**Kick-off memo: walking crocodile for outdoor animal parks**

Parks want a figure that stops visitors on the path between live enclosures. We will build an animatronic giant crocodile, 7 m long. It stands on four legs in mid-stride, with its tail clear of the ground and no visible prop. We build to order, twelve a year. It is a mid-priced product, so any tooling must pay back at that volume.

**Motion**
- It waits, plays a show of 20 to 40 s when someone passes, then rests.
- Head: turns at least 15° to each side and nods through at least 15°.
- Jaw: opens at least 25°, within 2 s.
- Tail: swings at least 12° to each side.
- Eyelids blink. The flanks visibly breathe, at least 15 mm, four to six times a minute.
- No open gaps may show where the body moves.
- A controller fault must not drive any part past its travel.

**Site**
- Rain, sun and frost, in a sheltered enclosure with gusts to 15 m/s.
- Parks provide M16 ground anchors; the pattern is ours. Soil is raked level with the top of the base, and nothing that moves may touch it.
- Visitors stay behind a barrier, but somebody will climb in. Back and tail must bear an adult, 1000 N. Head and jaw need bear nobody.
- No hand put into the mouth may reach the drives.

**Supply**
- A separate controller cabinet, already specified, feeds 24 V DC. The figure may draw 450 W running. No mains voltage enters the animal, and one cable leaves it.

**Transport and service**
- Under 300 kg complete, in sections no longer than 4.5 m.
- Every drive must be reachable on site.

Processes, materials and suppliers are open.

## Design

I measure X back from the snout and Z up from the underside of the base.

**Who climbs where**

Nothing in the show loads the steel as hard as the climber does. On the tail he is worst. At X 6100 he stands 2.3 m behind a tail hinge at X 3800, and the tail's own weight adds about 340 N m, so the root sees some 2,640 N m. He would also tip the figure. About the rear end of the base he makes 1000 × 2.5 = 2,500 N m, against 220 × 9.81 × 0.8 = 1,730 N m of weight. The anchors are therefore structural, though the front pair holds down only about 430 N.

**A frame inside a soft animal**

A load-bearing glass-fibre shell is the obvious alternative. About 16 m² at 4 mm and 1.6 kg/L is 100 kg, where a sponge hide with its coat comes to about 45 kg. It also needs moulds, and a rigid flank can't breathe. I choose a welded steel frame under a soft hide.

The trunk is a box truss of 40 x 40 x 1.5 tube, 360 mm deep between centre lines. It stands on four bent posts of 48.3 x 2.6 pipe hidden in the legs. With the climber on the tail each hind post carries about 2 kN, up to 0.35 m off its foot. That is 700 N m over 4,050 mm³, or 173 MPa even if the base gives no help. Mild steel yields at 235.

Sponge alone won't carry a person, so six stringers run under the back, 116 mm apart, in seven laser-cut ribs. The longest span is 368 mm. For a tube continuous over its ribs, 0.175 × 1000 × 0.368 = 64 N m over 270 mm³ gives 238 MPa. That is too much for S235, so the 20 x 1 stringers are S355.

For the tail, a single 40 mm tube would take about 2,500 N m at its flange, over 900 MPa. I add a top chord 148 mm above it at the root, and the pull becomes 2.5 / 0.148 = 17 kN, or 75 MPa. The chord stops at X 5760. Behind it the lower tube carries the climber alone: 1000 × 0.35 over 2,740 mm³ is about 130 MPa. Behind X 6150 a 10 mm glass-fibre rod carries the foam, which lets the tip spring.

**Six motions that cannot overrun**

Linear actuators would be compact, but limit switches and the controller have to stop them at each joint's range. I use a worm gearmotor that turns a crank all the way round, and a rod with two ball ends that rocks the joint. The crank's radius sets the stroke, so a fault can only repeat it. The worm holds the pose without a brake, and one inductive switch per drive finds home. The linkage also multiplies torque: a 50 N m box straight on the tail's shaft would give 50 N m, whereas a 66 mm crank on a 250 mm lever gives 170 rated and 284 peak.

- Neck turn: 69 on 200 mm, ±20°, 130 N m rated. Stretching the neck's skin asks about 35.
- Neck lift: 54 on 300 mm, 300 N m rated. The head is about 23 kg centred 0.7 m ahead of its axis, and the steel guard in its throat 2.2 kg at 0.5 m, so 158 + 11 = 169 N m. Two springs give back 2 × 280 N × 0.145 m = 81 N m.
- Jaw: 41 on 150 mm, 46 N m rated. It needs 5 × 9.81 × 0.5 = 25.
- Tail: the skin asks about 50 N m at full swing. A 15 m/s gust on 1.24 m² of flank, centred 1.24 m behind the hinge, gives 135 × 1.2 × 1.24 × 1.24 = 250 N m.
- Breathing: one gearmotor with a shaft at both ends and two opposed 12 mm cranks, which push a padded paddle against each flank.
- Eyelids: one small gearmotor and two links.

The main axes run in bought oval flange bearings, two to a shaft. The tail's are 358 mm apart between ball centres, so the climber puts 2,640 / 0.358 = 7.4 kN on each, about half the static rating of a 35 mm unit. Their load bends and twists the truss's end rungs, so these have 3 mm walls.

**A hide with no gaps**

Moulded foam would need a tool for each of more than twenty shapes, which twelve figures a year won't repay. I carve 20 mm sponge and cover it with stretch cloth and brushed silicone. Back and belly are each parted at X 3115, in a groove between scale rows, which hides the seam and keeps the slabs manageable.

Bellows or overlapping shells would show at the joints. Neck, throat and tail root get 2 mm skins of cloth and soft silicone that carry the scales across. At 20° of turn the neck's outside lengthens by about 0.37 m × 0.35 rad = 129 mm over some 350 mm free, or 37%. The tail's lengthens by about a quarter. Both should be tested on the first hide.

Steel suits short runs: sawn and bent tube, laser-cut plates with holes and slots in them, and turned shafts, most of them welded together. Teeth, claws and eyes are printed in resin and the lids in nylon.

**One cable**

The harness enters the base through an M25 gland and climbs inside the right hind post to a sealed box in the trunk, so no contact lies at soil level. A board there fuses six channels. The branches for neck and head run along the truss on hooks, with a slack loop under the neck's turning axis, where turning hardly changes their length.

**Building and opening it**

Base, posts, truss, ribs and hoops are welded and painted first. Then come the bearings with yoke and tail root, skull and jaw, motors, rods and springs, and the wiring. The frame runs bare before any hide is glued on. Welded shafts can't be threaded through closed plates, so the bearing plates have open slots. The tail parts at a flange with four M12 bolts. On site the rump's skin is glued over it.

Chest, belly and tail hatches reach the turn, breathing and tail drives and the box. The drives of lift, jaw and lids are reached through the neck, whose skin must be slit along its rear hem, rolled forward and closed again with cloth and silicone. I accept that in exchange for an unbroken neck.

**Against the brief**

- Length: met, 7.0 m, on four legs with the tail unpropped.
- Show and rest: set by the controller's program, to be tested.
- Mass: met on paper as drawn. My first estimate is 220 kg, and adding up the pieces gives about 251 of the 300 allowed, so the changes below must add less than 49. Weigh the first one.
- Sections: met, 3.9 m for trunk with head and 3.2 m for the tail, where 4.5 is the limit.
- Travel: met. Head ±20° and 20° of nod, jaw 30° in 1.5 s (half a turn at 20 rpm), tail ±15°, and a blink each second. The brief asks ±15°, 15°, 25° in 2 s and ±12°.
- Breathing: five times a minute is met, the 15 mm is to be tested. The pad moves 22 mm at its middle, but it starts about 5 mm off the hide and the sponge gives nearly 2, which leaves 15 and nothing to spare. A thicker pad must make up whatever the test finds short.
- No gaps: met at neck, throat, flanks and tail; missed in the open mouth, where a slot shows below the gullet until the jaw's shield described below closes it, and at the eyes, where each eyelid keeps 2.5 mm of running clearance in its socket. A soft silicone lip round each eye must close it. The raised lid bares an eyeball that lies 3.5 mm deeper, so the lip must reach that and still bend out over the lid; its thickness and drag have to be worked out.
- No overrun: met, as a crank's full turn takes no joint more than 1.5° beyond the range set for it.
- Soil: met, with the open jaw about 45 mm clear when both its crank and the neck's are at their lowest.
- Climber: to be tested. The sums above hold for stringers, posts and the tail's tubes out to X 6100, but ribs, hoops and bearing plates still need a proof load on the first frame. Missed on the springy tip, which bears nobody. A steel tip must replace the glass-fibre rod, and tail, hinge and posts be reworked for 1000 × 3.2 + 340 = 3,540 N m at the root, and for the weight that this adds. Missed also over the tail's hinge: from the stringers' ends near X 3614 to the hoop at X 4000 he finds only sponge and skin. A steel bridge that lets the tail swing must carry him there.
- Gusts: 250 N m against a peak of 284, or 256 after the linkage's friction, is thin and rests on an assumed drag. To be tested.
- Rain and frost: skins, sealed bearings and drains are provided. To be tested.
- Sun: not shown. Silicone stands it well, but printed resin yellows and embrittles, so teeth, claws and eyes need a UV-blocking lacquer, still to be chosen and weathered.
- Hand in the mouth: missed. A foam gullet shuts the throat, but it is soft, so a 2 mm steel guard welded across the skull backs it. Above the ridge the guard keeps a slot 21 mm wide and about 60 high. That is too narrow for a grown hand, but a small child's may pass it flat, and the eyelids' crank turns about 100 mm behind. A steel strip, welded over the slot once the ridge is in, must close it. As the jaw opens, a wider slot opens below gullet and guard. A curved shield on the jaw must close it, leaving no way for a hand at any gape; its shape has to be worked out so that it clears skull and throat, and the whole must be tried with the jaw fully open. The jaws themselves can still pinch. A sprung link must replace the jaw's rigid rod and yield to a trapped hand; its force and travel have to be worked out.
- Supply: met, 100 + 150 + 60 + 10 + 30 + 100 = 450 W at 24 V with all six drives at rated load. By the torques above the big ones run well below that, which leaves room for the home switches' 2 W. No mains, one cable. All drives at peak would draw 32 A, so the controller must ramp them.
- Anchors: met, four 18 mm holes on 1755 x 660 mm. With the climber on the steel tip, 3.4 m behind the base, the front pair holds down (3,400 − 1,730) / 1.8 = 930 N.
- Service: met, with the slit neck as its price.
- Cost: not costed, but no moulds are needed for the sponge. The three stretching skins each need a former, and whether these pay back at twelve a year has to be worked out.

The drives have no slipping clutch. A hard push on snout or tail can overload a worm box, and only the barrier guards against it. Somebody will climb in, so here too the figure misses its need. The turn, lift and tail cranks need such clutches, and the torques at which they slip have to be worked out; the tail's worm box must also grow, geared slower so that its 100 W motor can stay, as swinging into the gust takes 250 × 66 / 250 / 0.9 = 73 N m of its 75 and leaves a clutch no room to slip.

The model below doesn't have the eyes' lips, the lacquer, the bridge over the tail's hinge, the steel tip with its stronger tail, hinge and posts, the strip over the throat guard's slot, the jaw's shield and sprung link, or the clutches and the larger worm box yet. All of them hold up its release.

design.py (build123d, millimetres) builds the pieces and their assembly, and ends with product, the parts list, where each made piece names the folder of its shop programs. Its other words: bodies: what moves as one, the first standing still; joins: how the copies of a body hold; joints: a tree, each at 0 in the pose drawn; loops: pins that close a linkage; springs: their two ends; cables: drawn only; order: each copy with the way it comes from, and how far; show: about six seconds of the product at work; stands: false if it is held, hung or bolted down; mounted: what a wall, door or bench holds; slings: cloth or cord fast to two bodies; carries: the load of its use; yearly: how many are made in a year; spec: the ratings, loads, sizes and flows of such a product; drives: what moves each axis; tools: tool points with their payload. Part 1 of 4:

FILE: design.py
"""Animatronic giant crocodile: a hide of carved sponge and brushed silicone on a welded steel frame, six motions from 24 V worm gearmotors with cranks and rods."""
import math
from bisect import bisect
from collections import namedtuple
from contextlib import contextmanager
from functools import cache
from itertools import accumulate

from build123d import *


SIDES = (-1, 1)  # left, right
FAR = 2000  # beyond any piece
ON = (Align.CENTER, Align.CENTER, Align.MIN)
UNDER = (Align.CENTER, Align.CENTER, Align.MAX)

# ---------------------------------------------------------------- hide
WALL = 20  # firm polyurethane sponge of 50 kg/m3, carved; on the figure it is coated with stretch cloth, three brushed coats of silicone, colour and gloss
SKIN, HEM = 2, 30  # where the hide moves it is a skin of stretch cloth brushed full of Shore A 10 silicone, whose hems lap the foam
CREST_SKIN, CREST_EDGE = 0.8, 3  # over a tooth of the crest: the share of its thickness that this skin keeps, and the radius of its edges
JAW_AXIS, TAIL_X = (1000, 750), 3800  # the jaw's axis as (x, z), the tail's upright axis
THROAT_X, NECK_X, SHOULDER_X, RUMP_X = 890, 1178, 1658, 3790  # the edges of that skin on the jaw, under the jowl and at both ends of the trunk
FACET = 12  # degrees between the flats of the hide's inner side
WAIST = 770  # the trunk's widest line, where back and belly meet

# Rows: x, half width, bottom, widest line, top, fullness above and below (2 is an ellipse). Widths
HEAD = ((0, 22, 845, 862, 886, 2.2, 2.5), (12, 60, 826, 854, 912, 2.3, 3), (45, 98, 815, 847, 948, 2.4, 4), (110, 124, 817, 850, 980, 2.4, 5),
        (190, 120, 842, 872, 990, 2.4, 5), (250, 110, 840, 870, 992, 2.5, 5), (330, 128, 828, 858, 991, 2.4, 5), (410, 150, 826, 856, 993, 2.3, 5),
        (520, 154, 839, 868, 1012, 2.3, 5), (620, 170, 842, 874, 1036, 2.3, 5), (730, 205, 812, 848, 1060, 2.2, 5), (820, 236, 798, 838, 1080, 2.2, 5),
        (900, 262, 810, 854, 1100, 2.2, 5), (1000, 296, 816, 860, 1122, 2.1, 5), (1100, 326, 804, 848, 1138, 2, 5), (1170, 338, 792, 830, 1147, 2.1, 5),
        (1210, 334, 786, 820, 1146, 2.15, 5), (1240, 322, 786, 816, 1128, 2.15, 5), (1270, 290, 790, 816, 1085, 2.1, 5))
HEAD_ROOM = ((130, 70, 870, 888, 946, 3, 3), (400, 108, 860, 884, 970, 2.6, 3), (620, 142, 830, 870, 1012, 2.5, 3), (820, 198, 760, 830, 1058, 2.4, 3),
             (1000, 250, 700, 805, 1099, 2.4, 6), (1150, 290, 680, 790, 1124, 2.4, 6), (1280, 300, 660, 740, 1126, 2.4, 6))
THROAT = ((THROAT_X, 238, 484, 748, 930, 2.4, 2.3), (THROAT_X + HEM, 248, 470, 746, 960, 2.4, 2.3))
JAW = ((4, 7, 719, 725, 731, 2, 2), (14, 30, 705, 726, 742, 2.3, 2), (40, 62, 685, 729, 756, 3, 2.1), (85, 93, 661, 738, 770, 4, 2.3), (157, 113, 637, 742, 774, 5, 2.5),
       (250, 108, 617, 722, 753, 5, 2.6), (330, 120, 601, 706, 736, 5, 2.6), (470, 142, 573, 711, 742, 5, 2.6), (590, 160, 550, 735, 768, 5, 2.6),
       (700, 186, 528, 756, 789, 5, 2.6), (820, 218, 504, 752, 787, 5, 2.4), *((*row[:4], 796, 5, row[6]) for row in THROAT))
JAW_ROOM = ((190, 70, 656, 700, 730, 3, 2.6), (470, 114, 600, 710, 750, 4, 2.6), (700, 164, 552, 730, 790, 5, 2.5), (THROAT_X + HEM + 2, 228, 496, 730, 860, 6, 2.3))
TRUNK = tuple((x, half, bottom, WAIST, top, 2.3, 2.2) for x, half, bottom, top in (
    (SHOULDER_X - HEM, 370, 382, 1129), (SHOULDER_X, 372, 386, 1130), (1760, 405, 388, 1143), (1900, 438, 368, 1144), (2150, 478, 336, 1150), (2500, 500, 310, 1162),
    (2900, 495, 304, 1158), (3100, 478, 310, 1146), (3360, 440, 348, 1120), (3630, 386, 388, 1086), (RUMP_X, 355, 404, 1061), (RUMP_X + HEM, 349, 407, 1056)))
NECK = (*THROAT, (1000, 272, 422, 738, 1040, 2.3, 2.25), (1130, 307, 361, 730, 1108, 2.3, 2.2), (1230, 336, 335, 732, 1138, 2.3, 2.2), (1330, 366, 328, 740, 1141, 2.3, 2.2),
        (1470, 386, 348, 755, 1136, 2.3, 2.2), (1560, 380, 368, 765, 1132, 2.3, 2.2), *TRUNK[:2])
TAIL = (*TRUNK[-2:], (4030, 308, 430, 745, 1016, 2.3, 2.2), (4430, 250, 460, 705, 936, 2.4, 2.2), (4960, 178, 480, 668, 848, 2.4, 2.2),
        (5490, 124, 483, 648, 803, 2.3, 2.1), (5885, 95, 497, 640, 778, 2, 2), (6280, 68, 524, 630, 732, 2, 2), (6540, 50, 551, 622, 694, 2, 2),
        (6800, 29, 578, 616, 652, 2, 2), (7000, 8, 606, 615, 624, 2, 2))
FLANK_LAP = (2110, 2990, 80)  # where the flank breathes, the inner half of the belly's wall rises behind the back's: from x, to x, height
PAD, PAD_Y, PAD_DOME = (220, 170, 46), 429, 600  # the cushion on a paddle
# Swellings of the head: x, degrees from the spine, half length, half width and slant in degrees, rise, its lean from upright, flatness
SWELLINGS = ((135, 0, 115, 62, 0, 22, 0, 3),  # nose
             (750, 31, 170, 15, 0, 16, 20, 2),  # ridge ahead of the eye
             (905, 35, 115, 27, 0, 34, 30, 2.5),  # mound of the eye
             (1085, 35, 160, 22, 0, 36, 26, 5),  # temple
             (985, 84, 160, 13, 0, -20, 90, 3))  # hollow over the jaw muscle
# Bosses on the head's right side: their middle, the way they face, the outline about that middle (back, up), and tiers as (size, height)
Boss = namedtuple("Boss", "origin normal outline tiers")
EYE_TURRET = Boss((908, 142, 1084), (0, 0, 1), ((-68, -6), (-44, -48), (0, -66), (42, -48), (60, -4), (40, 36), (0, 48), (-44, 35)),
                  ((1.12, -80), (1.12, -28), (1.03, 0), (0.88, 26), (0.66, 50), (0.4, 67), (0.12, 75)))
SKULL_TABLE = Boss((1040, 0, 1130), (0.03, 0, 1), ((-60, 0), (-54, -110), (-25, -184), (55, -206), (135, -192), (176, -110), (180, 0), (176, 110), (135, 192), (55, 206), (-25, 184), (-54, 110)),
                   ((1.08, -110), (1, 6), (0.92, 20), (0.64, 31), (0.38, 47), (0.14, 53)))
EAR_SHELF = Boss((1110, 264, 1044), (-0.16, 1, 0.85), ((-100, 40), (-96, -24), (-56, -70), (10, -86), (76, -64), (102, -4), (84, 66), (20, 96), (-60, 90)),
                 ((0.96, -90), (1, 2), (0.94, 11), (0.76, 16)))
EAR = Boss((1126, 252, 1064), EAR_SHELF.normal, ((-68, -6), (-34, -14), (20, -16), (62, -12), (36, 12), (-20, 16)), ((0.6, 2), (1.1, 20)))
JOWL = Boss((1215, 346, 840), (-0.21, 1, 0.3), ((-220, 76), (-168, 48), (-102, 14), (-40, -40), (24, -86), (58, -78), (68, -12), (36, 76), (-24, 126), (-160, 122)),
            ((1, -80), (1, 0), (0.9, 10), (0.55, 19), (0.15, 22)))
JAW_MUSCLE = Boss((992, 276, 818), (-0.28, 1, 0), ((-124, 4), (-72, -24), (0, -40), (72, -26), (124, 6), (68, 34), (0, 44), (-72, 32)), ((1, -40), (1, 0), (0.85, 16), (0.55, 28), (0.15, 33)))
NOSTRIL = ((122, 27, 982), (24, 11), 25)
EYE = (902, 142, 1084)
EYE_R, LID_GAP, LID_WALL, EYE_SOCKET_R, EYE_WINDOW = 34, 1, 2.5, 40, (31, 21)
# Armour: the grooves between the cross rows, and the keels of a row as (degrees from the spine, height)
TRUNK_GROOVES = (1885, 2015, 2140, 2270, 2405, 2545, 2685, 2830, 2975, 3115, 3250, 3390, 3525, 3650, RUMP_X)
TAIL_GROOVES = (RUMP_X, 3930, 4055, 4185, 4330, 4465, 4600, 4740, 4880, 5012, 5142, 5272, 5405, 5537, 5668, 5798, 5928, 6050, 6172, 6285, 6395, 6500, 6600, 6692, 6775, 6850, 6920)
GROOVE, BELLY_GROOVE, WHORL_STEP, PLATE_RISE, PLATE_STEP, KEEL_TIP, SUNK = 14, 3, 7, 9, 17, 7, 14
BACK_KEELS = tuple(((k + 0.5) * PLATE_STEP, height) for k, height in enumerate((22, 27, 30, 28, 20)))
BACK_ROWS = (4, 4, 5, 5, 5, 5, 5, 5, 5, 4, 3, 3, 3, 3)  # keels to a side, fewer beside the legs
PLATE_BEVEL, PLATE_ROOT, PLATE_RIDGE = (0.2, 0.55), 11, 13  # the slopes of a plate's ends and sides, how deep they start under its middle, and the height of its roof
NAPE_KEELS = ((1365, 13, (70, 50, 16)), (1385, 34, (70, 50, 20)), (1470, 11, (60, 46, 14)), (1560, 13, (90, 60, 22)), (1590, 34, (90, 64, 26)))  # x, degrees, sizes
WITHERS_PLATES = ((1675, 1775, BACK_KEELS[:2]), (1780, 1885, BACK_KEELS[:2]))
ROOT_KEELS = ((12, 20), (62, 26), (86, 24), (110, 19))  # the tail's lesser keels, which fade out
ROOT_KEEL_ROWS = (range(7), range(10), range(7), range(5))
CREST = (28, 32, 36, 40, 44, 48, 52, 58, 64, 70, 74, 78, 82, 76, 80, 82, 78, 66, 50, 40, 32, 28, 22, 14)
DOUBLE_CREST_ROWS, CREST_SPREAD = 13, (38, 20)
TAIL_SEAMS = (TAIL_GROOVES[3] - HEM, TAIL_GROOVES[DOUBLE_CREST_ROWS], TAIL[-1][0])  # the foam starts under the third ring of the stretching skin, and its two lengths meet where the crests join
TRUNK_SEAM = TRUNK_GROOVES[9]  # back and belly are each carved in two lengths, which are glued together in this groove, under the silicone
STUD = (1.1, 0.45)  # a stud's reach and height by its radius
# Legs in mid-stride, rows: z, front, back, thickness outside and inside the leg's plane
ANKLE_Z, TRACK, LEG_LEAN = 220, 540, 0.27
INSEAM_Y, INSEAM_Z = 2, (252, 40)  # the inner panel starts this far from the leg's plane, and its lower edge slopes from there toward the truss
LEGS = {
    "Left fore": ((ANKLE_Z, 1876, 2066, 95, 95), (300, 1890, 2080, 98, 95), (430, 1884, 2112, 128, 108), (500, 1850, 2116, 150, 115), (570, 1786, 2108, 165, 120),
                  (670, 1696, 2062, 168, 120), (760, 1664, 1982, 140, 100), (820, 1690, 1900, 90, 70), (850, 1755, 1825, 30, 30)),
    "Right fore": ((ANKLE_Z, 1660, 1850, 95, 95), (300, 1680, 1875, 98, 95), (430, 1735, 1970, 128, 108), (500, 1745, 2010, 150, 115), (570, 1725, 2030, 165, 120),
                   (670, 1680, 2020, 168, 120), (760, 1664, 1970, 140, 100), (820, 1690, 1900, 90, 70), (850, 1755, 1825, 30, 30)),
    "Left hind": ((ANKLE_Z, 3205, 3395, 95, 95), (280, 3205, 3396, 100, 95), (360, 3162, 3388, 120, 105), (470, 3120, 3362, 150, 115), (555, 3098, 3456, 182, 125),
                  (660, 3092, 3600, 205, 130), (800, 3160, 3666, 190, 120), (900, 3252, 3606, 125, 110), (945, 3325, 3545, 72, 90), (965, 3400, 3485, 20, 60)),
    "Right hind": ((ANKLE_Z, 3470, 3660, 95, 95), (280, 3465, 3680, 100, 95), (360, 3425, 3672, 120, 105), (470, 3320, 3610, 150, 115), (555, 3250, 3600, 182, 125),
                   (660, 3195, 3645, 205, 130), (800, 3190, 3666, 190, 120), (900, 3255, 3606, 125, 110), (945, 3325, 3545, 72, 90), (965, 3400, 3485, 20, 60))}
SCALE_PITCH, SCALES_ROUND, SCALE_RISE = 23, (10, 8), ((0, 0), (70, 2), (ANKLE_Z, 3.5), (600, 8), (1000, 9))  # rows; scales in a row outside and inside; their height by z
# Feet, rows above the sole: z, reach ahead of the ankle, heel, half width, flare toward the toes; toes: degrees, reach, radius
SOLE = 12
FEET = {"Fore": ((0, 364, 31, 146, 0.5), (SOLE, 376, 45, 158, 0.5), (32, 373, 62, 157, 0.5), (58, 348, 77, 149, 0.5), (74, 284, 84, 132, 0.3), (92, 172, 89, 108, 0.1),
                 (116, 112, 93, 95, 0), (145, 97, 95, 93, 0)),
        "Hind": ((0, 460, 31, 122, 0.4), (SOLE, 472, 46, 134, 0.4), (36, 470, 65, 133, 0.4), (58, 456, 76, 130, 0.4), (74, 400, 82, 122, 0.3), (96, 220, 87, 106, 0.1),
                 (120, 122, 91, 95, 0), (148, 98, 93, 93, 0))}
TOES = {"Fore": ((-22, 440, 27), (-11, 495, 28), (0, 515, 29), (11, 495, 28), (22, 440, 27)), "Hind": ((-15, 530, 33), (-5, 600, 35), (5, 600, 35), (15, 530, 33))}
# Rows of round scales: degrees from the spine, radius, places along x
FLANK_STUDS = ((96, 17, range(2200, 3060, 92)), (103, 22, range(2250, 3040, 138)), (110, 14, range(2200, 3050, 76)), (116, 11, range(2240, 3030, 76)),
               (52, 17, (1720, 1790, 1850)), (62, 12, (1700, 1760, 1830)), (78, 17, (2020, 2090)), (58, 19, (3685, 3750)), (68, 14, (3725,)), (78, 15, (3700, 3755)), (98, 12, (3700, 3755)), (108, 11, (3680, 3740)))
NECK_STUDS = ((23, 13, 1260), (44, 15, 1260), (52, 14, 1260), (60, 18, 1270), (68, 15, 1300), (76, 19, 1330), (84, 15, 1330), (92, 16, 1300), (100, 13, 900),
              (108, 14, 900), (116, 13, 900), (125, 13, 900), (135, 11, 1000))  # staggered rows: degrees, radius, the x from which they run to the shoulder
NECK_STUD_PITCH, NECK_STUD_SIZES = 64, (1, 0.75, 0.9, 1.1, 0.7)
CHEEK_STUDS = ((60, 9, range(832, 960, 42)), (70, 9, range(810, 900, 42)))
SNOUT_STUDS = ((30, 10, range(286, 680, 56)), (66, 8, range(90, 780, 56)))
JAW_STUDS = ((104, 8, range(110, 870, 46)), (120, 10, range(356, 870, 56)), (134, 11, range(720, 870, 60)))
TOE_SHAPE = ((1, 0.5, 0.75), (0.95, 0.85, 1.05), (0.88, 0.9, 1.1), (0.8, 1.1, 1.35), (0.7, 1.05, 1.45), (0.55, 0.5, 1))  # share of the reach, width and height by the radius
TOE_SCALE_RISE = 4
FOOT_SCALE_ROWS = (SOLE, 32, 48, 58, 66, 76, 86, 98, 112, 132)
FOOT_WALL = ((0, 46), (40, 76))  # a foot is hollow from the sole: its wall by the height
GLUE, BITE = 0.1, 1.5  # glue line; how far the steel presses into the foam
PALATE_END, FLOOR_END, LEG_CROWN, TAIL_ROOM_END, FOOT_SLIT, POST_WAY = 858, 900, 70, 6300, 3, 70
THROAT_TOP = 850  # the edge of the throat's skin inside the cheeks
EYE_BAY = (1026, 372, 130, 1128, 1150)  # from x, width, height, top, to x
Hatch = namedtuple("Hatch", "x length seat_z")
# Each hatch lies between two hoops: to the turn drive; to the box and the drives of flanks and tail; to the tail's rod and bearings
HATCHES = CHEST_HATCH, BELLY_HATCH, TAIL_HATCH = Hatch(2190, 240, 385), Hatch(2886, 260, 350), Hatch(3440, 220, 414)
HATCH_WIDTH, HATCH_CORNER, HATCH_LIP, HATCH_RIM, HATCH_PLAY = 280, 50, 10, 10, 0.5  # its two lips grip the opening's rim
DRAIN, DRAINS, NECK_DRAIN_X = 12, ((2012, 30), (2600, 20), (3090, -20)), 1320
# Mouth: the lining's outlines as (x, half width); the tongue's run from the jaw's axis
LINING, LINING_CORNER, RIDGE_PITCH, RIDGE_RISE, PALATE_Z, TONGUE_BED = 6, 30, 56, 8, 860, 30
PALATE, MOUTH_FLOOR = ((90, 42), (785, 129)), ((-870, 36), (-130, 126))
TONGUE = ((-800, 14, -14, 0, 14, 2, 2), (-770, 34, -26, 0, 26, 2.3, 2), (-540, 66, -30, 0, 30, 2.4, 2), (-300, 94, -36, 0, 36, 2.4, 2), (-190, 104, -30, 0, 30, 2.4, 2), (-150, 76, -14, 0, 14, 2.3, 2))
GULLET, GULLET_GAP, GULLET_SLIT, GULLET_HEM = 8, 4, 2, ((80, 762), (80, 690), (208, 690))  # a foam sheet; its lower edge as (y, z)
GUARD_HOLE, GUARD_RISE = 21, 10  # in the steel behind it: the way for each tube, and how much higher it ends over the jaw's arms
TOOTH = {"Small": (14, 24), "Middle": (18, 36), "Large": (23, 52)}  # diameter, crown
TOOTH_ROOT, TOOTH_TIP, GUM_MARGIN = 15, 5, 22  # blunt, and set in foam that gives
UPPER_TEETH = tuple(zip(range(30, 730, 41), ("Small", "Middle", "Middle", "Large", "Middle", "Small", "Middle", "Middle", "Large", "Large", "Middle", "Middle", "Middle", "Middle", "Middle", "Middle", "Small", "Small")))
LOWER_TEETH = tuple(zip(range(50, 710, 41), ("Middle", "Middle", "Small", "Middle", "Large", "Middle", "Middle", "Middle", "Middle", "Middle", "Large", "Large", "Middle", "Middle", "Small", "Small", "Small")))
CLAW, CLAW_PEG, CLAW_Z = (22, 62, 14), (10, 18), 17  # diameter, length, droop; diameter, length; height above the sole

# ---------------------------------------------------------------- axes, as (x, z) and degrees
TURN_X, TURN_RANGE = 1550, (-20, 20)
LIFT_AXIS, LIFT_RANGE = (1450, 800), (-5, 15)  # lowered, the open jaw clears soil that is level with the deck
JAW_RANGE = (-0.5, 30.5)  # shut, the teeth just reach the gums
LID_RANGE = (0, 55)
BREATH_X, PADDLE_HINGE, BREATH_RANGE = 2500, (385, 955), (-0.2, 6.7)  # the hinge as (y, z); 22 mm at the flank
TAIL_RANGE = (-15, 15)

# ---------------------------------------------------------------- steel frame
Section = namedtuple("Section", "w h wall", defaults=(0, 0))  # round stock has no h, solid stock no wall
Cut = namedtuple("Cut", "section length start end", defaults=(0, 0))  # with the mitres of both ends
PLATE, HEAVY_PLATE, TAIL_PLATE, FLANGE_PLATE, DECK_SHEET = 5, 6, 8, 10, 1
CLIMBER = 1000  # newtons: an adult on the back or the tail
BASE_TUBE, TUBE, BRACE_TUBE, HIP_TUBE = Section(60, 40, 2), Section(40, 40, 1.5), Section(20, 20, 1.5), Section(60, 40, 2)
SKULL_TUBE, JAW_TUBE, POST = Section(20, 0, 2), Section(25, 0, 2), Section(48.3, 0, 2.6)
LINK_TUBES, LINK_SETTING = {10: Section(16, 0, 2.5), 6: Section(10, 0, 1.5)}, 6  # by the rod's thread, of which this much is free at each end to set its length
END_RUNG_TUBE = Section(40, 40, 3)  # the beams of neck and tail twist these rungs
HOOP_TUBE, TAIL_HOOP_ROD, PADDLE_ROD, HOOP_GAP = Section(10, 0, 1), Section(8), Section(8), 1
STRINGER_TUBE, STRINGER_Y, STRINGER_BEND, STRINGER_END, NOTCH_PLAY = Section(20, 0, 1), (58, 174, 290), 160, 14, 0.2  # under the back, on which an adult may climb
RIB_DEPTH, RIB_LEG, RIB_LIP, RIB_HAUNCH = 53, 28, 14, 50  # the ribs carry stringers and hoops, and their lips straddle the chords
BASE_X, CROSS_X = (1700, 3595), (1720, 2650, 3575)
DECK_Z = BASE_TUBE.h + DECK_SHEET
ANCHOR_TAB, ANCHOR_REACH, ANCHOR_HOLE, ANCHOR_Y, ANCHOR_WAY = (60, 60), 30, 18, 330, 44  # for M16 anchors, tightened through holes in the deck
TRUSS_X, TRUSS_Y, TRUSS_Z, FRAME_X = (1745, 3440), 190, (580, 940), (1940, 2680, 3420)
FLOOR_Z, ROOF_Z = TRUSS_Z[0] + TUBE.h / 2, TRUSS_Z[1] - TUBE.h / 2  # the truss's inner faces
TRUSS_SIDE, TRUSS_MIDDLE = TRUSS_Y + TUBE.w / 2, sum(TRUSS_Z) / 2
HIP_X, HIP_Y, POST_BEND = {"fore": 1835, "hind": 3362}, 470, 100
KNEE_Z = {"Left fore": 480, "Right fore": 260, "Left hind": 480, "Right hind": 340}
BEAM_GAP, BEARING_PLATE = 52, (46, 140, 84)  # from the axis to a beam's end; a plate's reach ahead, behind and aside
TRUNK_HOOPS, NECK_HOOPS = (1765, 2030, 2345, 2725, 3050, 3280, 3600), (1275, 1375)
TAIL_HOOPS = (4000, 4200, 4400, 4600, 4800, 4980, 5200, 5400, 5600, 5800, 5950, 6100)
STOUT_HOOP_TUBE, STOUT_HOOPS = Section(12, 0, 1.5), (NECK_HOOPS[0], *TAIL_HOOPS[:7])  # the neck skin pulls on the first, a climber sits on the others; smaller ones are of rod, which bends tighter
STAY_BAR, STAY_STEP = Section(10, 5), 50  # stays are cut in steps and lapped on the frame
NECK_STAY = Cut(Section(15, 15, 1.5), 770)  # it spans the neck's first hoop from bottom to top, and takes the skin's pull to the skull's side
YOKE_Y, YOKE_X, YOKE_TOP = 129, (-45, 50), 885  # inside of the cheeks; plates about the turn axis
SKULL_FRONT, SKULL_Y, SKULL_TOP, SNOUT_Z, GUSSET = 938, 98, 945, 900, (80, 100)  # the gussets back the eye plate against the ridge's pull
HEAD_FLANGE_X, HEAD_FLANGE_Z, HEAD_FLANGE, HEAD_BOLTS = 1305, 830, (224, 160), (130, 116)
TAIL_FLANGE_X, TAIL_FLANGE_Z, TAIL_FLANGE, TAIL_BOLTS, ROOT_TOP, ROOT_HALF = 3906, 742, (160, 208), (116, 110), 830, 72
SPINE_Z, SPINE_DROOP, TAIL_TRUSS_END, TOP_CHORD_Z = 668, 1, 5760, (816, 680)
TAIL_TIES = {4310: 50, 4700: 50, 5120: 50, 5700: 100}  # width by place
KEEL_END, TIP_SOCKET, TIP_ROD = 6150, (36.7, 10.2, 50), (10, 720)
SNOUT_BOW, JAW_BOW, JAW_DROOP, JAW_ARM_Y = ((1010, 113), (860, 113), (200, 42)), (-20, -712), 5, 46
RIDGE_START, RIDGE_TOP, EYE_PLATE_X = (265, 908), 1028, 1070
SPRING_Z, SPRING_X, SPRING_Y, SPRING, STUD_SIZE = 945, (1345, 1700), 155, (4, 32, 45, 235), (14, 68)  # wire, outside, coils, free length
PADDLE_LOOP, PADDLE_Y, PADDLE_SLEEVE = (PAD[0] - 20, PAD[1] - 20, 30), PAD_Y + BITE - PADDLE_ROD.w / 2, (20, 10.2, 38)
HOOK_WIRE, HOOK_SIZE, HOOK_X = Section(4), 20, (1790, 2000, 2400)
GUIDE_X, GUIDE_Z = 1484, 852  # where hooks hold the cables ahead of the yoke and in the head flange
HARNESS, BRANCH, LEAD, LANE = 15, 7, 3, 10  # cable diameters; pitch of cables side by side

# ---------------------------------------------------------------- bought units
# Oval flange units to JIS B 1559: housing, insert (its middle, ball seat, rings and grub screws), mounting bolt and its length, grams of the three parts
Bearing = namedtuple("Bearing", "bore length width bolts hole flange hub middle seat ring short outer rim grub key grub_end bolt bolt_length grams")
BEARINGS = {"UCFL204": Bearing(20, 113, 60, 90, 12, 12, 25.5, 15, 47, 31, 12.7, 17, 28.2, 6, 3, 4.8, 10, 30, (300, 88, 72)),
            "UCFL205": Bearing(25, 130, 68, 99, 16, 14, 27, 16, 52, 34.1, 14.3, 17, 33.7, 6, 3, 5, 14, 40, (430, 105, 86)),
            "UCFL206": Bearing(30, 148, 80, 117, 16, 14, 31, 18, 62, 38.1, 15.9, 19, 39.7, 6, 3, 5, 14, 40, (620, 170, 140)),
            "UCFL207": Bearing(35, 161, 90, 130, 16, 15, 34, 19, 72, 42.9, 17.5, 20, 46.1, 8, 4, 7, 14, 45, (770, 264, 216))}
Circlip = namedtuple("Circlip", "thick lug back hole wide groove gap slot grams")  # DIN 471, by the shaft's diameter
CIRCLIPS = {20: Circlip(1.2, 4, 2.6, 2, 4, 19, 3.6, 1.3, 1.3), 25: Circlip(1.2, 4.4, 3, 2, 4, 23.9, 4.2, 1.3, 1.8),
            30: Circlip(1.5, 5, 3.5, 2, 4, 28.6, 4.2, 1.6, 3.2), 35: Circlip(1.5, 5.6, 3.9, 2.5, 5, 33, 5, 1.6, 4.1)}
SHIM, SHIMS = 1, {20: 28, 25: 35, 30: 42, 35: 45}  # DIN 988, outside by bore
SHOULDER, SHAFT_WAY = 5, 15  # a shaft's body, and the slot in the plate, over the bore
Motor = namedtuple("Motor", "x y thick worm can shaft key holes screw depth")  # gearbox from and to, worm offset, motor diameter and length
SIZE_40 = Motor((-50, 50), (-72, 50), 78, -40, (76, 170), 18, 6, [(26.5 * i, 26.5 * j) for i in SIDES for j in SIDES], 6, 12)
SIZE_30 = Motor((-40, 40), (-40, 57), 63, 30, (60, 140), 14, 5, [(23 * i, 23 * j) for i in SIDES for j in SIDES], 6, 12)
SIZE_30_TWIN = SIZE_30._replace(shaft=10, key=3)
SIZE_58X40 = Motor((-40, 18), (-20, 20), 33, 0, (31.5, 52), 8, 0, [(x, 15 * j) for x in (-35, 13) for j in SIDES], 4, 6)
SHAFT_BOSS, SHAFT_FLAT = (13, 1), 12  # of the smallest, whose shaft has a flat
# Watts, ratio of gear stage and worm together, rpm, rated N m, grams of case and shaft
GEARMOTORS = {"Swing": (100, 500, 6, 50, 4000, 350), "Lift": (150, 400, 7, 60, 4400, 350), "Jaw": (60, 150, 20, 14, 2100, 190), "Breath": (30, 600, 5, 15, 1900, 150), "Lid": (10, 100, 60, 1, 390, 19)}
LINKAGE_EFFICIENCY, PEAK = 0.9, 1.5  # a joint's rated and peak torque, by that of its gearmotor
MOTOR_GLAND, HOME_SWITCH, HOME_GAP = (12, 10), (8, 35), 1  # M8 x 1 inductive switch, set by its thread to half its range
TARGET = (6, 10)  # the bolt under a crank's flag, whose head the switch sees
KEY_PLAY = 0.3  # over the back of a key
LEAD_IN = 0.4  # chamfer in the bores of cranks, spacers and sleeves
RodEnd = namedtuple("RodEnd", "d ball_width eye_width eye ball reach thread neck flats grams spacer crank_z crank_thick screws")  # ISO 12240-4 K
ROD_ENDS = {10: RodEnd(10, 14, 10.5, 26, 19.05, 43, 20, 15, 17, (55, 17), 5, 13, 15, (30, 40)), 6: RodEnd(6, 9, 6.75, 18, 12.7, 30, 12, 10, 11, (20, 5), 5, 13, 15, (25, 30)),
            3: RodEnd(3, 6, 4.5, 12, 7.94, 21, 10, 6.5, 7, (4.5, 1.5), 2, 9, 6, (20, 20))}
FLATS = {3: 5.5, 6: 10, 8: 13, 10: 16, 12: 18, 14: 21}
BOLT_HEAD = {6: 4, 10: 6.4, 12: 7.5, 14: 8.8}
LOCK_NUT = {3: (2.4, 4), 6: (5.2, 7), 8: (6.8, 9.2), 10: (8.4, 11.4), 12: (10.8, 14.4), 14: (12.8, 17)}
THIN_NUT = {3: 1.5, 6: 3, 8: 4, 10: 5}
PITCH = {3: 0.5, 4: 0.7, 5: 0.8, 6: 1, 8: 1.25, 10: 1.5}
CLEAR = {3: 3.4, 4: 4.5, 6: 6.6, 10: 11, 12: 13.5, 14: 15.5}
Pivot = namedtuple("Pivot", "d length thread tip neck neck_length head height key")
PIVOT, PIVOT_WASHER = Pivot(10, 50, 8, 13, 6.25, 2.8, 16, 7, 5), (16, 8.4, 1.6)  # ISO 7379, ISO 7089
EYE_PIN, LID_SLEEVE, LID_LEVER, LID_HUB, LID_SPAN = 10, 16, 12, (36, 42), (-5, 64)  # a lid spans these degrees outward from upright
BOX_X, BOX, BOX_WALL, BOX_LID, BOX_SCREWS, SHELF = 2865, (200, 170, 80), 3, 6, (180, 150), 2
BOARD, BOARD_HOLES, BOARD_BOSS = (160, 100, 1.6), [(75 * i, 45 * j) for i in (-1, 0, 1) for j in SIDES], 9
BOARD_CORNER, BOARD_SCREW_HOLE, GASKET, GASKET_SQUEEZE = 2, 3.2, 2, 0.4
CHANNELS, COLUMN, POLE = 6, 21, 5.08  # the board's channels, their pitch and that of a plug's poles
BUS_Y, INPUT_Y, MOTOR_Y, SWITCH_Y = -34, -5, 15, 27  # its rows of plugs
Gland = namedtuple("Gland", "flats hexagon height thread bore nut_flats nut grams")
GLANDS = {16: Gland(19, 5.5, 23, 7, 8, 19, 2.8, (6, 3)), 25: Gland(30, 7.2, 30, 9, 15, 30, 3.5, (19, 9))}
GLAND_Z, GLAND_PITCH, GLAND_STAGGER = 545, 27, 8  # in a zigzag, to leave room for the spanner
INLET_X, CABLE_HOLE = 3000, 25  # where the harness leaves the base, unbroken
PLUG, PLUG_AT = ((30, 24), (42, 56), (50, 22)), (3250, 800)  # MIL-DTL-5015, shell 28: cable clamp, shell and coupling nut as (diameter, length)
GROMMET = (32, 15, 3)  # rim, bore, lip

# ---------------------------------------------------------------- places and cut lengths that follow
JAW_BOW_PLACE = Pos(JAW_AXIS[0], 0, JAW_AXIS[1]) * Rot(0, -JAW_DROOP, 0)
TONGUE_PLACE, PALATE_PLACE = JAW_BOW_PLACE * Pos(0, 0, TONGUE_BED), Pos(0, 0, PALATE_Z) * Rot(180, 0, 0)
TAIL_START = TAIL_FLANGE_X + FLANGE_PLATE
GULLET_X = SKULL_FRONT - SHELF - GULLET  # the steel guard lies between gullet and skull
INLET = Vector(INLET_X, TRACK + BASE_TUBE.w / 2 + FLANGE_PLATE, BASE_TUBE.h / 2)
SPINE = Pos(TAIL_START, 0, SPINE_Z) * Rot(0, 90 + SPINE_DROOP, 0)
TIP_ROD_PLACE = SPINE * Pos(0, 0, KEEL_END - TAIL_START - TIP_SOCKET[2] / 2)
TOP_CHORD_SLOPE = math.degrees(math.atan2(TOP_CHORD_Z[0] - TOP_CHORD_Z[1], TAIL_TRUSS_END - TAIL_START))
BAY, BRACE_RISE = FRAME_X[1] - FRAME_X[0] - TUBE.w, ROOF_Z - FLOOR_Z - 2 * BRACE_TUBE.w
BRACE_SLOPE = math.degrees(math.atan2(BRACE_RISE, BAY))
RIDGE_SLOPE = math.degrees(math.atan2(RIDGE_TOP - RIDGE_START[1], EYE_PLATE_X - RIDGE_START[0]))
RAIL = Cut(BASE_TUBE, BASE_X[1] - BASE_X[0])
CROSS_TUBE = Cut(TUBE, 2 * TRACK - BASE_TUBE.w)
CHORD = Cut(TUBE, TRUSS_X[1] - TRUSS_X[0])
UPRIGHT = Cut(TUBE, ROOF_Z - FLOOR_Z)
RUNG = Cut(TUBE, 2 * TRUSS_Y - TUBE.w)
END_RUNG = Cut(END_RUNG_TUBE, RUNG.length)
BRACE = Cut(BRACE_TUBE, math.hypot(BAY, BRACE_RISE), -BRACE_SLOPE, -BRACE_SLOPE)
HIP = Cut(HIP_TUBE, TRUSS_Z[1] - TRUSS_Z[0] + TUBE.h / 2)
NECK_BEAM = Cut(TUBE, FRAME_X[0] - TUBE.w / 2 - TURN_X - BEAM_GAP)
TAIL_BEAM = Cut(END_RUNG_TUBE, TAIL_X - BEAM_GAP - FRAME_X[2] - TUBE.w / 2)  # its bearing plate prises at its walls
TAIL_KEEL = Cut(TUBE, KEEL_END - TAIL_START, SPINE_DROOP)
TAIL_CHORD = Cut(TUBE, (TAIL_TRUSS_END - TAIL_START) / math.cos(math.radians(TOP_CHORD_SLOPE)), TOP_CHORD_SLOPE, TOP_CHORD_SLOPE)
RIDGE = Cut(SKULL_TUBE, (EYE_PLATE_X - RIDGE_START[0]) / math.cos(math.radians(RIDGE_SLOPE)), -RIDGE_SLOPE, -RIDGE_SLOPE)


# ================================================================ sculpted forms
def row_at(rows, x):
    """The row at x, on curves that pass through the given rows and never overshoot them."""
    k = min(max(bisect([r[0] for r in rows], x) - 1, 0), len(rows) - 2)

    def rate(i):
        a, b = rows[min(max(i, 0), len(rows) - 2):][:2]
        return [(v - u) / (b[0] - a[0]) for u, v in zip(a, b)]

    start, end = ([2 * p * q / (p + q) if p * q > 0 else 0 for p, q in zip(rate(i - 1), rate(i))] for i in (k, k + 1))
    h = rows[k + 1][0] - rows[k][0]
    t = (x - rows[k][0]) / h
    return [(1 + 2 * t) * (1 - t) ** 2 * a + t * (1 - t) ** 2 * h * p + t * t * (3 - 2 * t) * b + t * t * (t - 1) * h * q
            for a, b, p, q in zip(rows[k], rows[k + 1], start, end)]


def faceted(*outlines):
    return Solid(Shell([Face(Wire.make_polygon(corners)) for corners in outlines]))


def staved(rings):
    """The body of flat four-sided faces between rings whose sides run parallel."""
    return faceted(rings[0], rings[-1], *([a[k - 1], a[k], b[k], b[k - 1]] for a, b in zip(rings, rings[1:]) for k in range(len(a))))


class Form:
    """A body along x, the same left and right. Angles run from the spine down the right flank."""

    def __init__(self, rows, step=12, grooves=(), depth=0, angles=range(0, 360, 15), breaks=(), ends=None):
        self.rows, (self.start, self.end) = rows, ends or (rows[0][0], rows[-1][0])
        self.step, self.grooves, self.depth, self.angles, self.breaks = step, grooves, depth, angles, breaks

    def point(self, x, angle, inset=0):
        _, half, bottom, mid, top, above, below = row_at(self.rows, x)
        s, c = math.sin(math.radians(angle)), math.cos(math.radians(angle))
        high, n = (top - mid, above) if c > 0 else (mid - bottom, below)
        r = (abs(s) ** n + abs(c) ** n) ** (-1 / n)
        return Vector(x, (half - inset) * r * s, mid + (high - inset) * r * c)

    def round_way(self, x, angle):
        return self.point(x, angle + 0.5) - self.point(x, angle - 0.5)

    def normal(self, x, angle):
        return (self.point(x + 1, angle) - self.point(x - 1, angle)).cross(self.round_way(x, angle)).normalized()

    def frame(self, x, angle):
        """On the skin: x along the body, z outward."""
        normal = self.normal(x, angle)
        return Plane(self.point(x, angle), self.round_way(x, angle).cross(normal), normal)

    def stations(self, start, end, step):
        """Where the sections stand, each with the depth of its groove; one stands at each break."""
        grooves = {g: min(self.depth, row_at(self.rows, g)[1] / 7) for g in self.grooves if start + GROOVE < g < end - GROOVE}
        marks = sorted({start, end, *(x for x in self.breaks if start < x < end), *(g + k * GROOVE / 2 for g in grooves for k in (-1, 0, 1))})
        places = [a + (b - a) * k / count for a, b in zip(marks, marks[1:]) for count in [math.ceil((b - a) / step)] for k in range(count)]
        return [(x, grooves.get(x, 0)) for x in (*places, end)]

    @cache
    def solid(self, inset=0, start=None, end=None):
        """The body lofted through close sections, each of four splines that meet smoothly."""
        rings = [[self.point(x, a, inset + groove) for a in self.angles] for x, groove in self.stations(start or self.start, end or self.end, self.step)]
        count = len(self.angles)
        steps = [sum((ring[(k + 1) % count] - ring[k]).length for ring in rings) / len(rings) for k in range(count)] * 2
        corners = [k for k, a in enumerate([*self.angles] * 2) if a % 90 == 45][:5]
        return Solid.make_loft([Wire([Edge.make_spline(p[i:j + 1], [(p[k + 1] - p[k - 1]) / (steps[k - 1] + steps[k]) for k in (i, j)], parameters=[0, *accumulate(steps[i:j])], scale=False)
                                      for i, j in zip(corners, corners[1:])]) for p in (ring * 2 for ring in rings)], True)

    def room(self, wall=0, start=None, end=None):
        """The hollow behind a wall, in flat facets that touch its curved outline."""
        def outline(x):
            _, half, bottom, mid, top, above, below = row_at(self.rows, x)
            sides = []
            for angle in range(0, 360, FACET):
                s, c = math.sin(math.radians(angle)), math.cos(math.radians(angle))
                high, n = (top - mid, above) if c > 0 else (mid - bottom, below)
                sides.append((s, c, sum(abs(size) ** (n / (n - 1)) for size in ((half - wall) * s, (high - wall) * c)) ** (1 - 1 / n)))
            return [Vector(x, (g * d - h * c) / (s * d - t * c), mid + (h * s - g * t) / (s * d - t * c)) for (s, c, g), (t, d, h) in zip(sides, sides[1:] + sides)]

        return staved([outline(x) for x, _ in Form(self.rows, breaks=self.breaks).stations(start or self.start, end or self.end, 4 * self.step)])

    def scaly(self, places, angles, inset=0, rise=lambda x, angle: 0):
        """The body cut in diagonal rows of diamonds, each of which rises to its middle."""
        rings = [[self.point(x, angle, inset) + self.normal(x, angle) * (rise(x, angle) if (i + k) % 2 and places[0] < x < places[-1] else 0)
                  for k, angle in enumerate(angles)] for i, x in enumerate(places)]
        cells = [(a[k - 1], a[k], b[k], b[k - 1]) if (i + k) % 2 else (a[k], b[k], b[k - 1], a[k - 1]) for i, (a, b) in enumerate(zip(rings, rings[1:])) for k in range(len(a))]
        return faceted(rings[0], rings[-1], *(half for p, q, r, s in cells for half in ((p, q, r), (r, s, p))))


class Head(Form):
    """A form with swellings blended into its upper half."""

    def point(self, x, angle, inset=0):
        p = super().point(x, angle, inset)
        angle = (angle + 180) % 360 - 180
        for at, about, long, wide, slant, rise, lean, flat in SWELLINGS:
            for side in SIDES if about else (1,):
                r = math.hypot((x - at) / long, (side * angle - about - slant * (x - at) / long) / wide)
                if r < 1:
                    p += Vector(0, side * math.sin(math.radians(lean)), math.cos(math.radians(lean))) * rise * (1 - r ** flat) ** 2
        return p


class Throat(Form):
    """A form whose rear hem dives under the neck's skin."""

    def point(self, x, angle, inset=0):
        return super().point(x, angle, inset + SKIN * (x >= NECK_X))


class Rump(Form):
    """A form of whorls, each of which steps down from the one ahead of it."""

    def stations(self, start, end, step):
        return [(start, 0), (start + HEM, 0), *(mark for g in self.grooves for mark in ((g - GROOVE / 2, 0), (g, self.depth))), (end - HEM, 0), (end, 0)]


class Limb(Form):
    """A leg with its foot along z, rows: z, front, back, thickness toward +y and -y, y of its plane, flare. Angle 0 looks to +y."""

    def point(self, z, angle, inset=0):
        _, front, back, right, left, y, flare = row_at(self.rows, z)
        s, c = math.sin(math.radians(angle)), math.cos(math.radians(angle))
        return Vector((front + back) / 2 + ((back - front) / 2 - inset) * s, y + ((right if c > 0 else left) - inset) * c * (1 - flare * s), z)


head = Head(HEAD, 16, angles=[*range(-90, 90, 9), *range(90, 270, 15)], breaks=(5, 12, 20))
jaw = Form(JAW, 17, breaks=(8, 14, THROAT_X))
throat, neck = Throat(NECK, NECK_STUD_PITCH / 2, breaks=(NECK_X,), ends=(THROAT_X, NECK_X + NECK_STUD_PITCH / 2)), Form(NECK, NECK_STUD_PITCH / 2, ends=(NECK_X, SHOULDER_X))
trunk, tail = Form(TRUNK, 34, TRUNK_GROOVES[2:10], BELLY_GROOVE, breaks=(SHOULDER_X, TRUNK[2][0], RUMP_X)), Form(TAIL, 28, TAIL_GROOVES, PLATE_RISE)
rump = Rump(TAIL, grooves=TAIL_GROOVES[1:3], depth=WHORL_STEP, ends=(RUMP_X, TAIL_GROOVES[3]))


def side_of(leg):
    return -1 if leg.startswith("Left") else 1


def leg_y(leg, z):
    return side_of(leg) * (TRACK - LEG_LEAN * (z - ANKLE_Z))


def kind_of(leg):
    return leg.split()[1].title()


def leg_form(leg):
    """From the sole through foot and shank to the shoulder or hip."""
    foot = [(DECK_Z + z, ankle_x(leg) - ahead, ankle_x(leg) + heel, half, half, side_of(leg) * TRACK, flare) for z, ahead, heel, half, flare in FEET[kind_of(leg)]]
    return Limb(foot + [(z, front, back, *(outer, inner)[::side_of(leg)], leg_y(leg, z), 0) for z, front, back, outer, inner in LEGS[leg]])


def prism(corners, way):
    return Solid.extrude(Face(Wire.make_polygon(corners)), way)


def inseam(leg):
    """What holds the panel on a leg's inner side: it reaches to the leg's plane, and runs out in a tongue above the foot."""
    (low, tip), high = INSEAM_Z, LEGS[leg][-1][0] + 3 * WALL
    return prism([(0, leg_y(leg, high) - side_of(leg) * INSEAM_Y, high), (0, leg_y(leg, low) - side_of(leg) * INSEAM_Y, low), (0, side_of(leg) * TRUSS_Y, tip), (0, 0, high)], (2 * FAR, 0, 0))


def span(x0, x1, y0=-FAR, y1=FAR, z0=-FAR, z1=FAR):
    return Solid.make_box(x1 - x0, y1 - y0, z1 - z0, Plane((x0, y0, z0)))


@cache
def keel(length, width, height, inset=0):
    """An arched ridge along x on z = 0: what two slanted cylinders share."""
    slope = math.atan2(height, width / 2)
    rise = height * math.cos(slope)
    radius = (length ** 2 / 4 + rise ** 2) / (2 * rise)
    with BuildPart() as ridge:
        with Locations((0, 0, -SUNK)):
            Box(2 * length, 2 * width + 4 * SUNK, 2 * height + SUNK, align=ON)
        for side in SIDES:
            with Locations(Pos(0, 0, height - radius / math.cos(slope)) * Rot(90 + side * math.degrees(slope), 0, 0) * Rot(0, 0, -90)):
                Cylinder(radius - inset, FAR, mode=Mode.INTERSECT)
    return ridge.part


@cache
def plate(length, width, height):
    """A raised rectangular plate with bevelled sides, a low roof and a keel."""
    with BuildPart() as scute:
        with BuildSketch(Plane.YZ):
            eaves = width / 2 - PLATE_BEVEL[1] * (PLATE_ROOT + PLATE_RISE)
            Polygon((width / 2, -PLATE_ROOT), (eaves, PLATE_RISE - 2), (0, PLATE_RIDGE), (-eaves, PLATE_RISE - 2), (-width / 2, -PLATE_ROOT), align=None)
        extrude(amount=length / 2, both=True)
        with Locations((0, 0, PLATE_RIDGE)):
            add(keel(length - 16, 0.55 * width, PLATE_RISE + height - PLATE_RIDGE))
        for way in SIDES:
            split(bisect_by=Plane((way * (length / 2 - 1), 0, -PLATE_ROOT), z_dir=(-way, 0, -PLATE_BEVEL[0])))
    return scute.part


def plates(form, x0, x1, keels):
    """One cross row of plates, on both flanks."""
    x = (x0 + x1) / 2
    return [form.frame(x, side * angle) * plate((x1 - x0 - GROOVE) // 5 * 5, (form.point(x, angle + PLATE_STEP / 2) - form.point(x, angle - PLATE_STEP / 2)).length // 5 * 5 - 5, height)
            for angle, height in keels for side in SIDES]


def fin(length, height, inset=0, edge=0):
    """A tooth of the tail's crest, highest at its rear."""
    with BuildPart() as tooth:
        with BuildSketch(Plane.XZ) as outline:
            Polygon((-length / 2, -SUNK), (length / 2, -SUNK), (length / 2, height), (-length * 0.34, height * 0.92), (-length / 2, height * 0.4), align=None)
            fillet(outline.vertices().sort_by(Axis.Y)[-2:], height * 0.35)
            if inset:
                offset(amount=-inset)
        extrude(amount=height + SUNK, both=True)
        with BuildSketch(Plane.YZ):
            foot = KEEL_TIP / 2 + height / 3
            Polygon((-foot, -SUNK - 1), (foot, -SUNK - 1), (KEEL_TIP / 2, height + 1), (-KEEL_TIP / 2, height + 1), align=None)
            if inset:
                offset(amount=-inset)
        extrude(amount=length, both=True, mode=Mode.INTERSECT)
        if edge:
            fillet([rim for flank in tooth.faces().sort_by(SortBy.AREA)[-2:] for rim in flank.edges().sort_by(Axis.Z)[1:]], edge - inset)
    return tooth.part


def boss(sizes, side=1):
    """A loft through tiers of one rounded outline."""
    normal = Vector(sizes.normal).normalized()
    plane = Plane(sizes.origin, Vector(1, 0, 0) - normal * normal.X, normal)
    up = -1 if normal.Y else 1
    body = Solid.make_loft([Wire([Edge.make_spline([plane.from_local_coords((u * size, up * v * size, z)) for u, v in sizes.outline], periodic=True)]) for size, z in sizes.tiers], True)
    return body if side > 0 else body.mirror(Plane.XZ)


def stud(form, x, angle, radius, raised=0, inset=0):
    """A round scale: the cap of a ball that lies sunk in the skin."""
    reach, height = (radius * share for share in STUD)
    ball = (reach ** 2 + height ** 2) / (2 * height)
    return form.frame(x, angle).location * Pos(0, 0, raised + height - ball) * Rot(0, 90, 0) * Solid.make_sphere(ball - inset)


def flank_studs(upper):
    return [stud(trunk, x, side * angle, radius) for angle, radius, xs in FLANK_STUDS if (angle < 90) == upper for x in xs for side in SIDES]

@cache
def back_outside():
    with BuildPart() as body:
        add(Form(TRUNK, FAR, trunk.grooves, trunk.depth, breaks=[*range(SHOULDER_X, TRUNK_GROOVES[0] - trunk.step, trunk.step), *TRUNK_GROOVES]).solid())
        split(bisect_by=Plane.XY.offset(WAIST))
        rows = [*((x0, x1, BACK_KEELS[:count]) for x0, x1, count in zip(TRUNK_GROOVES, TRUNK_GROOVES[1:], BACK_ROWS)), *WITHERS_PLATES]
        add([scute for row in rows for scute in plates(trunk, *row)] + flank_studs(True))
    return body.part


@cache
def belly_outside():
    with BuildPart() as body:
        add(trunk.solid())
        split(bisect_by=Plane.XY.offset(WAIST), keep=Keep.BOTTOM)
        add([*flank_studs(False), flank_lap()])
    return body.part


def crest_places(i):
    """The teeth of row i: the two crests close in and become one."""
    x = sum(TAIL_GROOVES[i:i + 2]) / 2
    spread = CREST_SPREAD[0] + (CREST_SPREAD[1] - CREST_SPREAD[0]) * i / DOUBLE_CREST_ROWS if i < DOUBLE_CREST_ROWS else 0
    return [tail.frame(x, angle).location * Rot(angle * 0.4, 0, 0) for angle in sorted({-spread, spread})]


def tail_armour(start, end, sunk=0, inset=0):
    armour = []
    for i, (x0, x1, crest) in enumerate(zip(TAIL_GROOVES, TAIL_GROOVES[1:], CREST)):
        if start <= x0 < end:
            x, length = (x0 + x1) / 2, x1 - x0 - GROOVE - 4
            armour += [place * Pos(0, 0, -sunk) * fin(length, crest, inset * CREST_SKIN, CREST_EDGE * (x0 < rump.end)) for place in crest_places(i)]
            armour += [tail.frame(x, side * angle).offset(-sunk) * keel(length - 10, round(tail.round_way(x, angle).length * PLATE_STEP), round(height * min(1, (rows.stop + 1 - i) / 4)), inset)
                       for (angle, height), rows in zip(ROOT_KEELS, ROOT_KEEL_ROWS) if i in rows for side in SIDES]
    return armour


@cache
def tail_outside(k):
    with BuildPart() as body:
        add(tail.solid(0, *TAIL_SEAMS[k:k + 2]))
        add(tail_armour(*TAIL_SEAMS[k:k + 2]))
    return body.part


@cache
def rump_outside():
    with BuildPart() as body:
        add(rump.solid(-SKIN))
        add(tail_armour(RUMP_X, TAIL_SEAMS[0], WHORL_STEP / 2))
        add(span(rump.start, rump.end), mode=Mode.INTERSECT)
    return body.part


def pebbles(form, inset=0):
    """Round scales of mixed sizes, from the throat and the jowl to the shoulder."""
    places = [x for x, _ in form.stations(THROAT_X, form.end, form.step)][:-1]
    return [stud(form, x, side * angle, radius * NECK_STUD_SIZES[(2 * i + k) % len(NECK_STUD_SIZES)], SKIN, inset)
            for i, (angle, radius, start) in enumerate(NECK_STUDS) for k, x in enumerate(places[i % 2::2]) if x > max(start, form.start) and x != NECK_X for side in SIDES]


@cache
def throat_outside():
    with BuildPart() as body:
        add(throat.solid(-SKIN))
        split(bisect_by=Plane.XY.offset(THROAT_TOP), keep=Keep.BOTTOM)
        add(pebbles(throat))
    return body.part


def neck_scales(inset=0):
    return [neck.frame(x, side * angle) * keel(*sizes, inset) for x, angle, sizes in NAPE_KEELS for side in SIDES] + pebbles(neck, inset)


@cache
def neck_outside():
    with BuildPart() as body:
        add(neck.solid(-SKIN))
        add(neck_scales())
        add(drain(neck, NECK_DRAIN_X, 0), mode=Mode.SUBTRACT)
    return body.part


@cache
def head_outside():
    with BuildPart() as body:
        add(head.solid())
        add([stud(head, x, side * angle, radius) for angle, radius, xs in SNOUT_STUDS + CHEEK_STUDS for x in xs for side in SIDES])
        add([boss(SKULL_TABLE), *(boss(JOWL, side) for side in SIDES)])
        add([boss(sizes, side) for sizes in (EYE_TURRET, EAR_SHELF, JAW_MUSCLE) for side in SIDES])
        add([boss(EAR, side) for side in SIDES], mode=Mode.SUBTRACT)
        (x, y, z), radii, turn = NOSTRIL
        with BuildSketch(Plane.XY.offset(z)):
            with Locations(*[Pos(x, side * y) * Rot(0, 0, side * turn) for side in SIDES]):
                Ellipse(*radii)
        extrude(amount=2 * WALL, mode=Mode.SUBTRACT)
    return body.part


def clear_of_trunk(p, gap):
    _, half, bottom, mid, top, above, below = row_at(TRUNK, p.X)
    high, n = (top - mid, above) if p.Z > mid else (mid - bottom, below)
    return abs(p.Y / (half + gap)) ** n + abs((p.Z - mid) / (high + gap)) ** n > 1


@cache
def toe(reach, r):
    """A knuckled, scaly toe along -x from the ankle."""
    form = Form([(-reach * t, r * size, -r * size * 0.6, SOLE, SOLE + r * high, 2.2, 2) for t, size, high in TOE_SHAPE])
    return form.scaly([x for x, _ in form.stations(form.start, form.end, SCALE_PITCH)], (-135, *range(-90, 91, 30), 135, 180), rise=lambda x, angle: TOE_SCALE_RISE * (abs(angle) < 90))


@cache
def leg_body(leg):
    """The scales fade out toward the flank and toward the leg's front and back."""
    form, outward, (outer, inner) = leg_form(leg), 90 * (1 - side_of(leg)), SCALES_ROUND
    heights = [DECK_Z - SOLE / 2, *(DECK_Z + z for z in FOOT_SCALE_ROWS), *range(ANKLE_Z - SCALE_PITCH, form.end - SOLE, SCALE_PITCH), form.end]
    angles = [*(outward - 90 + 90 * k / outer for k in range(2 * outer)), *(outward + 90 + 90 * k / inner for k in range(2 * inner))]

    def rise(z, angle):
        return row_at(SCALE_RISE, z)[1] * min(1.6 * abs(math.cos(math.radians(angle))), 1) * clear_of_trunk(form.point(z, angle), WALL)

    return form.scaly(heights, angles, rise=rise)


def toes(leg):
    return [foot_place(leg) * Rot(0, 0, angle) * toe(reach, r) for angle, reach, r in TOES[kind_of(leg)]]


def foot_room(leg):
    """The hollow of the sole, and the post's way up to the shank"""
    with BuildPart() as room:
        for z, wall in FOOT_WALL:
            _, ahead, heel, half, _ = row_at(FEET[kind_of(leg)], z)
            with BuildSketch(Plane(((heel - ahead) / 2, 0, z - 1))):
                Ellipse((heel + ahead) / 2 - wall, half - wall)
        loft(ruled=True)
        with Locations((0, 0, -1)):
            Cylinder(POST.w / 2 + GLUE, INSEAM_Z[0] + 4 - DECK_Z, align=ON)
    return foot_place(leg) * room.part


def foot_place(leg):
    return Pos(ankle_x(leg), side_of(leg) * TRACK, DECK_Z)


# ================================================================ hide pieces
def lip_place(form, x, side):
    """Where a tooth stands in the gum, pointing into the mouth."""
    _, half, bottom, mid, top, above, below = row_at(form.rows, x)
    gum, n = (bottom, below) if form is head else (top, above)
    y = half - GUM_MARGIN * (1 + 12 / (x - form.start))
    return Pos(x, side * y, mid + (gum - mid) * (1 - (y / half) ** n) ** (1 / n)) * Rot(180 * (form is head), 0, 0)


def teeth_of(form):
    return [(size, lip_place(form, x, side)) for x, size in (UPPER_TEETH if form is head else LOWER_TEETH) for side in SIDES]


def mouth_hollows(form):
    """The tooth sockets, and the bed of the palate or the tongue."""
    bed = PALATE_PLACE * lining(PALATE, 70, 1) if form is head else TONGUE_PLACE * lining(MOUTH_FLOOR, 70, 1)
    return [bed, *(place * Solid.make_cylinder(TOOTH[size][0] / 2 + GLUE, 2 * TOOTH_ROOT, Plane.XY.offset(-TOOTH_ROOT)) for size, place in teeth_of(form))]


def lining(sizes, depth, play=0):
    """The bed of the tongue or the palate, from z = 0 up."""
    with BuildPart() as bed:
        with BuildSketch() as outline:
            Polygon(*[(x, -half - play) for x, half in sizes], *[(x, half + play) for x, half in sizes[::-1]], align=None)
            fillet(outline.vertices(), LINING_CORNER)
        extrude(amount=depth)
    return bed.part


def eye_sockets():
    """Each eye's cup, and the channel for its lid's hub; both are open below."""
    with BuildPart() as socket:
        with BuildSketch(Plane.XZ):
            with BuildLine():
                dome = CenterArc((0, 0), EYE_SOCKET_R, 0, 80)
                Polyline(dome @ 1, (0, (dome @ 1).Y), (0, -3 * EYE_SOCKET_R), (EYE_SOCKET_R, -3 * EYE_SOCKET_R), dome @ 0)
            make_face()
        revolve(axis=Axis.Z)
        with BuildSketch(Plane.YZ.offset(EYE_R / 2)):
            SlotCenterPoint((0, -EYE_SOCKET_R), (0, 0), LID_HUB[0] + 8)
        extrude(amount=EYE_BAY[0] - EYE[0])
    return [Pos(EYE[0], side * EYE[1], EYE[2]) * socket.part for side in SIDES]


@cache
def head_room():
    """Room for the skull, widening to the rear so that the skin slides on like a sock"""
    with BuildPart() as room:
        add(Form(HEAD_ROOM, 32).room())
        add(span(0, PALATE_END, z1=SNOUT_Z - SKULL_TUBE.w / 2 + BITE), mode=Mode.SUBTRACT)
        with BuildSketch(Plane.YZ.offset(EYE_BAY[0])):
            with Locations((0, EYE_BAY[3] - EYE_BAY[2] / 2)):
                RectangleRounded(*EYE_BAY[1:3], 25)
        extrude(amount=EYE_BAY[4] - EYE_BAY[0])
    return room.part


def eye_windows():
    return [Solid.extrude(Face(Wire.make_ellipse(*EYE_WINDOW, Plane((EYE[0], side * EYE[1], EYE[2]), (1, 0, 0), (0, 1, 0)))), (0, side * 2 * EYE_SOCKET_R, 0)) for side in SIDES]


@cache
def neck_seat():
    """The neck as the head's rim lies on it."""
    return Form(NECK, 14).room(-SKIN / 4, end=NECK_HOOPS[1])


def make_head_skin():
    with BuildPart() as skin:
        add(head_outside(), clean=False)
        add([neck_seat(), head_room(), *eye_windows(), *mouth_hollows(head), *eye_sockets()], mode=Mode.SUBTRACT)
    return skin.part


@cache
def jaw_outside():
    with BuildPart() as body:
        add(jaw.solid())
        add([stud(jaw, x, side * angle, radius) for angle, radius, xs in JAW_STUDS for x in xs for side in SIDES])
    return body.part


@cache
def jaw_room():
    """Its flat roof lies on the jaw bow"""
    with BuildPart() as room:
        add(Form(JAW_ROOM, 32).room())
        add(JAW_BOW_PLACE * span(-FAR, FLOOR_END - JAW_AXIS[0], z0=JAW_TUBE.w / 2 - BITE), mode=Mode.SUBTRACT)
    return room.part


def make_jaw_skin():
    with BuildPart() as skin:
        add(jaw_outside(), clean=False)
        add([jaw_room(), *mouth_hollows(jaw)], mode=Mode.SUBTRACT)
    return skin.part


def make_tongue():
    with BuildPart() as tongue:
        add(Form(TONGUE).solid())
        split(bisect_by=Plane.XY.offset(LINING / 2))
        add(lining(MOUTH_FLOOR, LINING))
    return tongue.part


def make_palate():
    with BuildPart() as palate:
        add(lining(PALATE, LINING))
        (x0, half0), (x1, half1) = PALATE
        for x in range(x0 + RIDGE_PITCH, x1 - RIDGE_PITCH // 2, RIDGE_PITCH):
            for z, width in ((LINING, RIDGE_PITCH * 0.7), (LINING + RIDGE_RISE, RIDGE_PITCH * 0.25)):
                with BuildSketch(Plane.XY.offset(z)):
                    with Locations((x, 0)):
                        SlotCenterToCenter(2 * (half0 + (half1 - half0) * (x - x0) / (x1 - x0)) - RIDGE_PITCH, width, rotation=90)
            loft(ruled=True)
    return palate.part


def drain(form, x, y):
    return Solid.make_cylinder(DRAIN / 2, 3 * WALL, Plane((x, y, round(form.point(x, 180).Z) - WALL)))


def skin_room(form):
    return form.solid(0, form.start - form.step, form.end + form.step)


def throat_room():
    """The inside of a stretching skin follows its scales: the plain body first, then their hollows."""
    return [skin_room(throat), *pebbles(throat, SKIN)]


def neck_room():
    return [skin_room(neck), *neck_scales(SKIN)]


def make_throat_skin():
    """Hangs from the cheeks between the jaw and the neck, and pouches as the jaw opens."""
    with BuildPart() as skin:
        add(throat_outside(), clean=False)
        add(throat_room(), mode=Mode.SUBTRACT)
    return skin.part


def make_neck_skin():
    """From the head to the shoulders. It stretches on the outside of a move, and goes slack on the inside.
    Slit along its rear hem and rolled forward, it bares the drives of neck, jaw and lids; a strip of cloth and silicone closes it again."""
    with BuildPart() as skin:
        add(neck_outside(), clean=False)
        add(neck_room(), mode=Mode.SUBTRACT)
    return skin.part


def rump_room():
    ahead = SKIN * math.tan(math.atan2(WHORL_STEP, GROOVE / 2) / 2)  # keeps the skin even down each step
    whorls = Rump(TAIL, grooves=[g - ahead for g in rump.grooves], depth=WHORL_STEP)
    return [whorls.solid(0, rump.start, rump.end), *tail_armour(RUMP_X, TAIL_SEAMS[0], WHORL_STEP / 2, SKIN)]


def make_rump_skin():
    """The tail's first three rings, which stretch over its joint and keep the rain out."""
    with BuildPart() as skin:
        add(rump_outside(), clean=False)
        add(rump_room(), mode=Mode.SUBTRACT)
    return skin.part


@cache
def trunk_room():
    return trunk.room(WALL, trunk.start - 2, trunk.end + 2)


@cache
def flank_lap():
    start, end, height = FLANK_LAP
    return trunk.room(WALL / 2, start, end) & span(0, trunk.end, z0=WAIST - WALL, z1=WAIST + height)
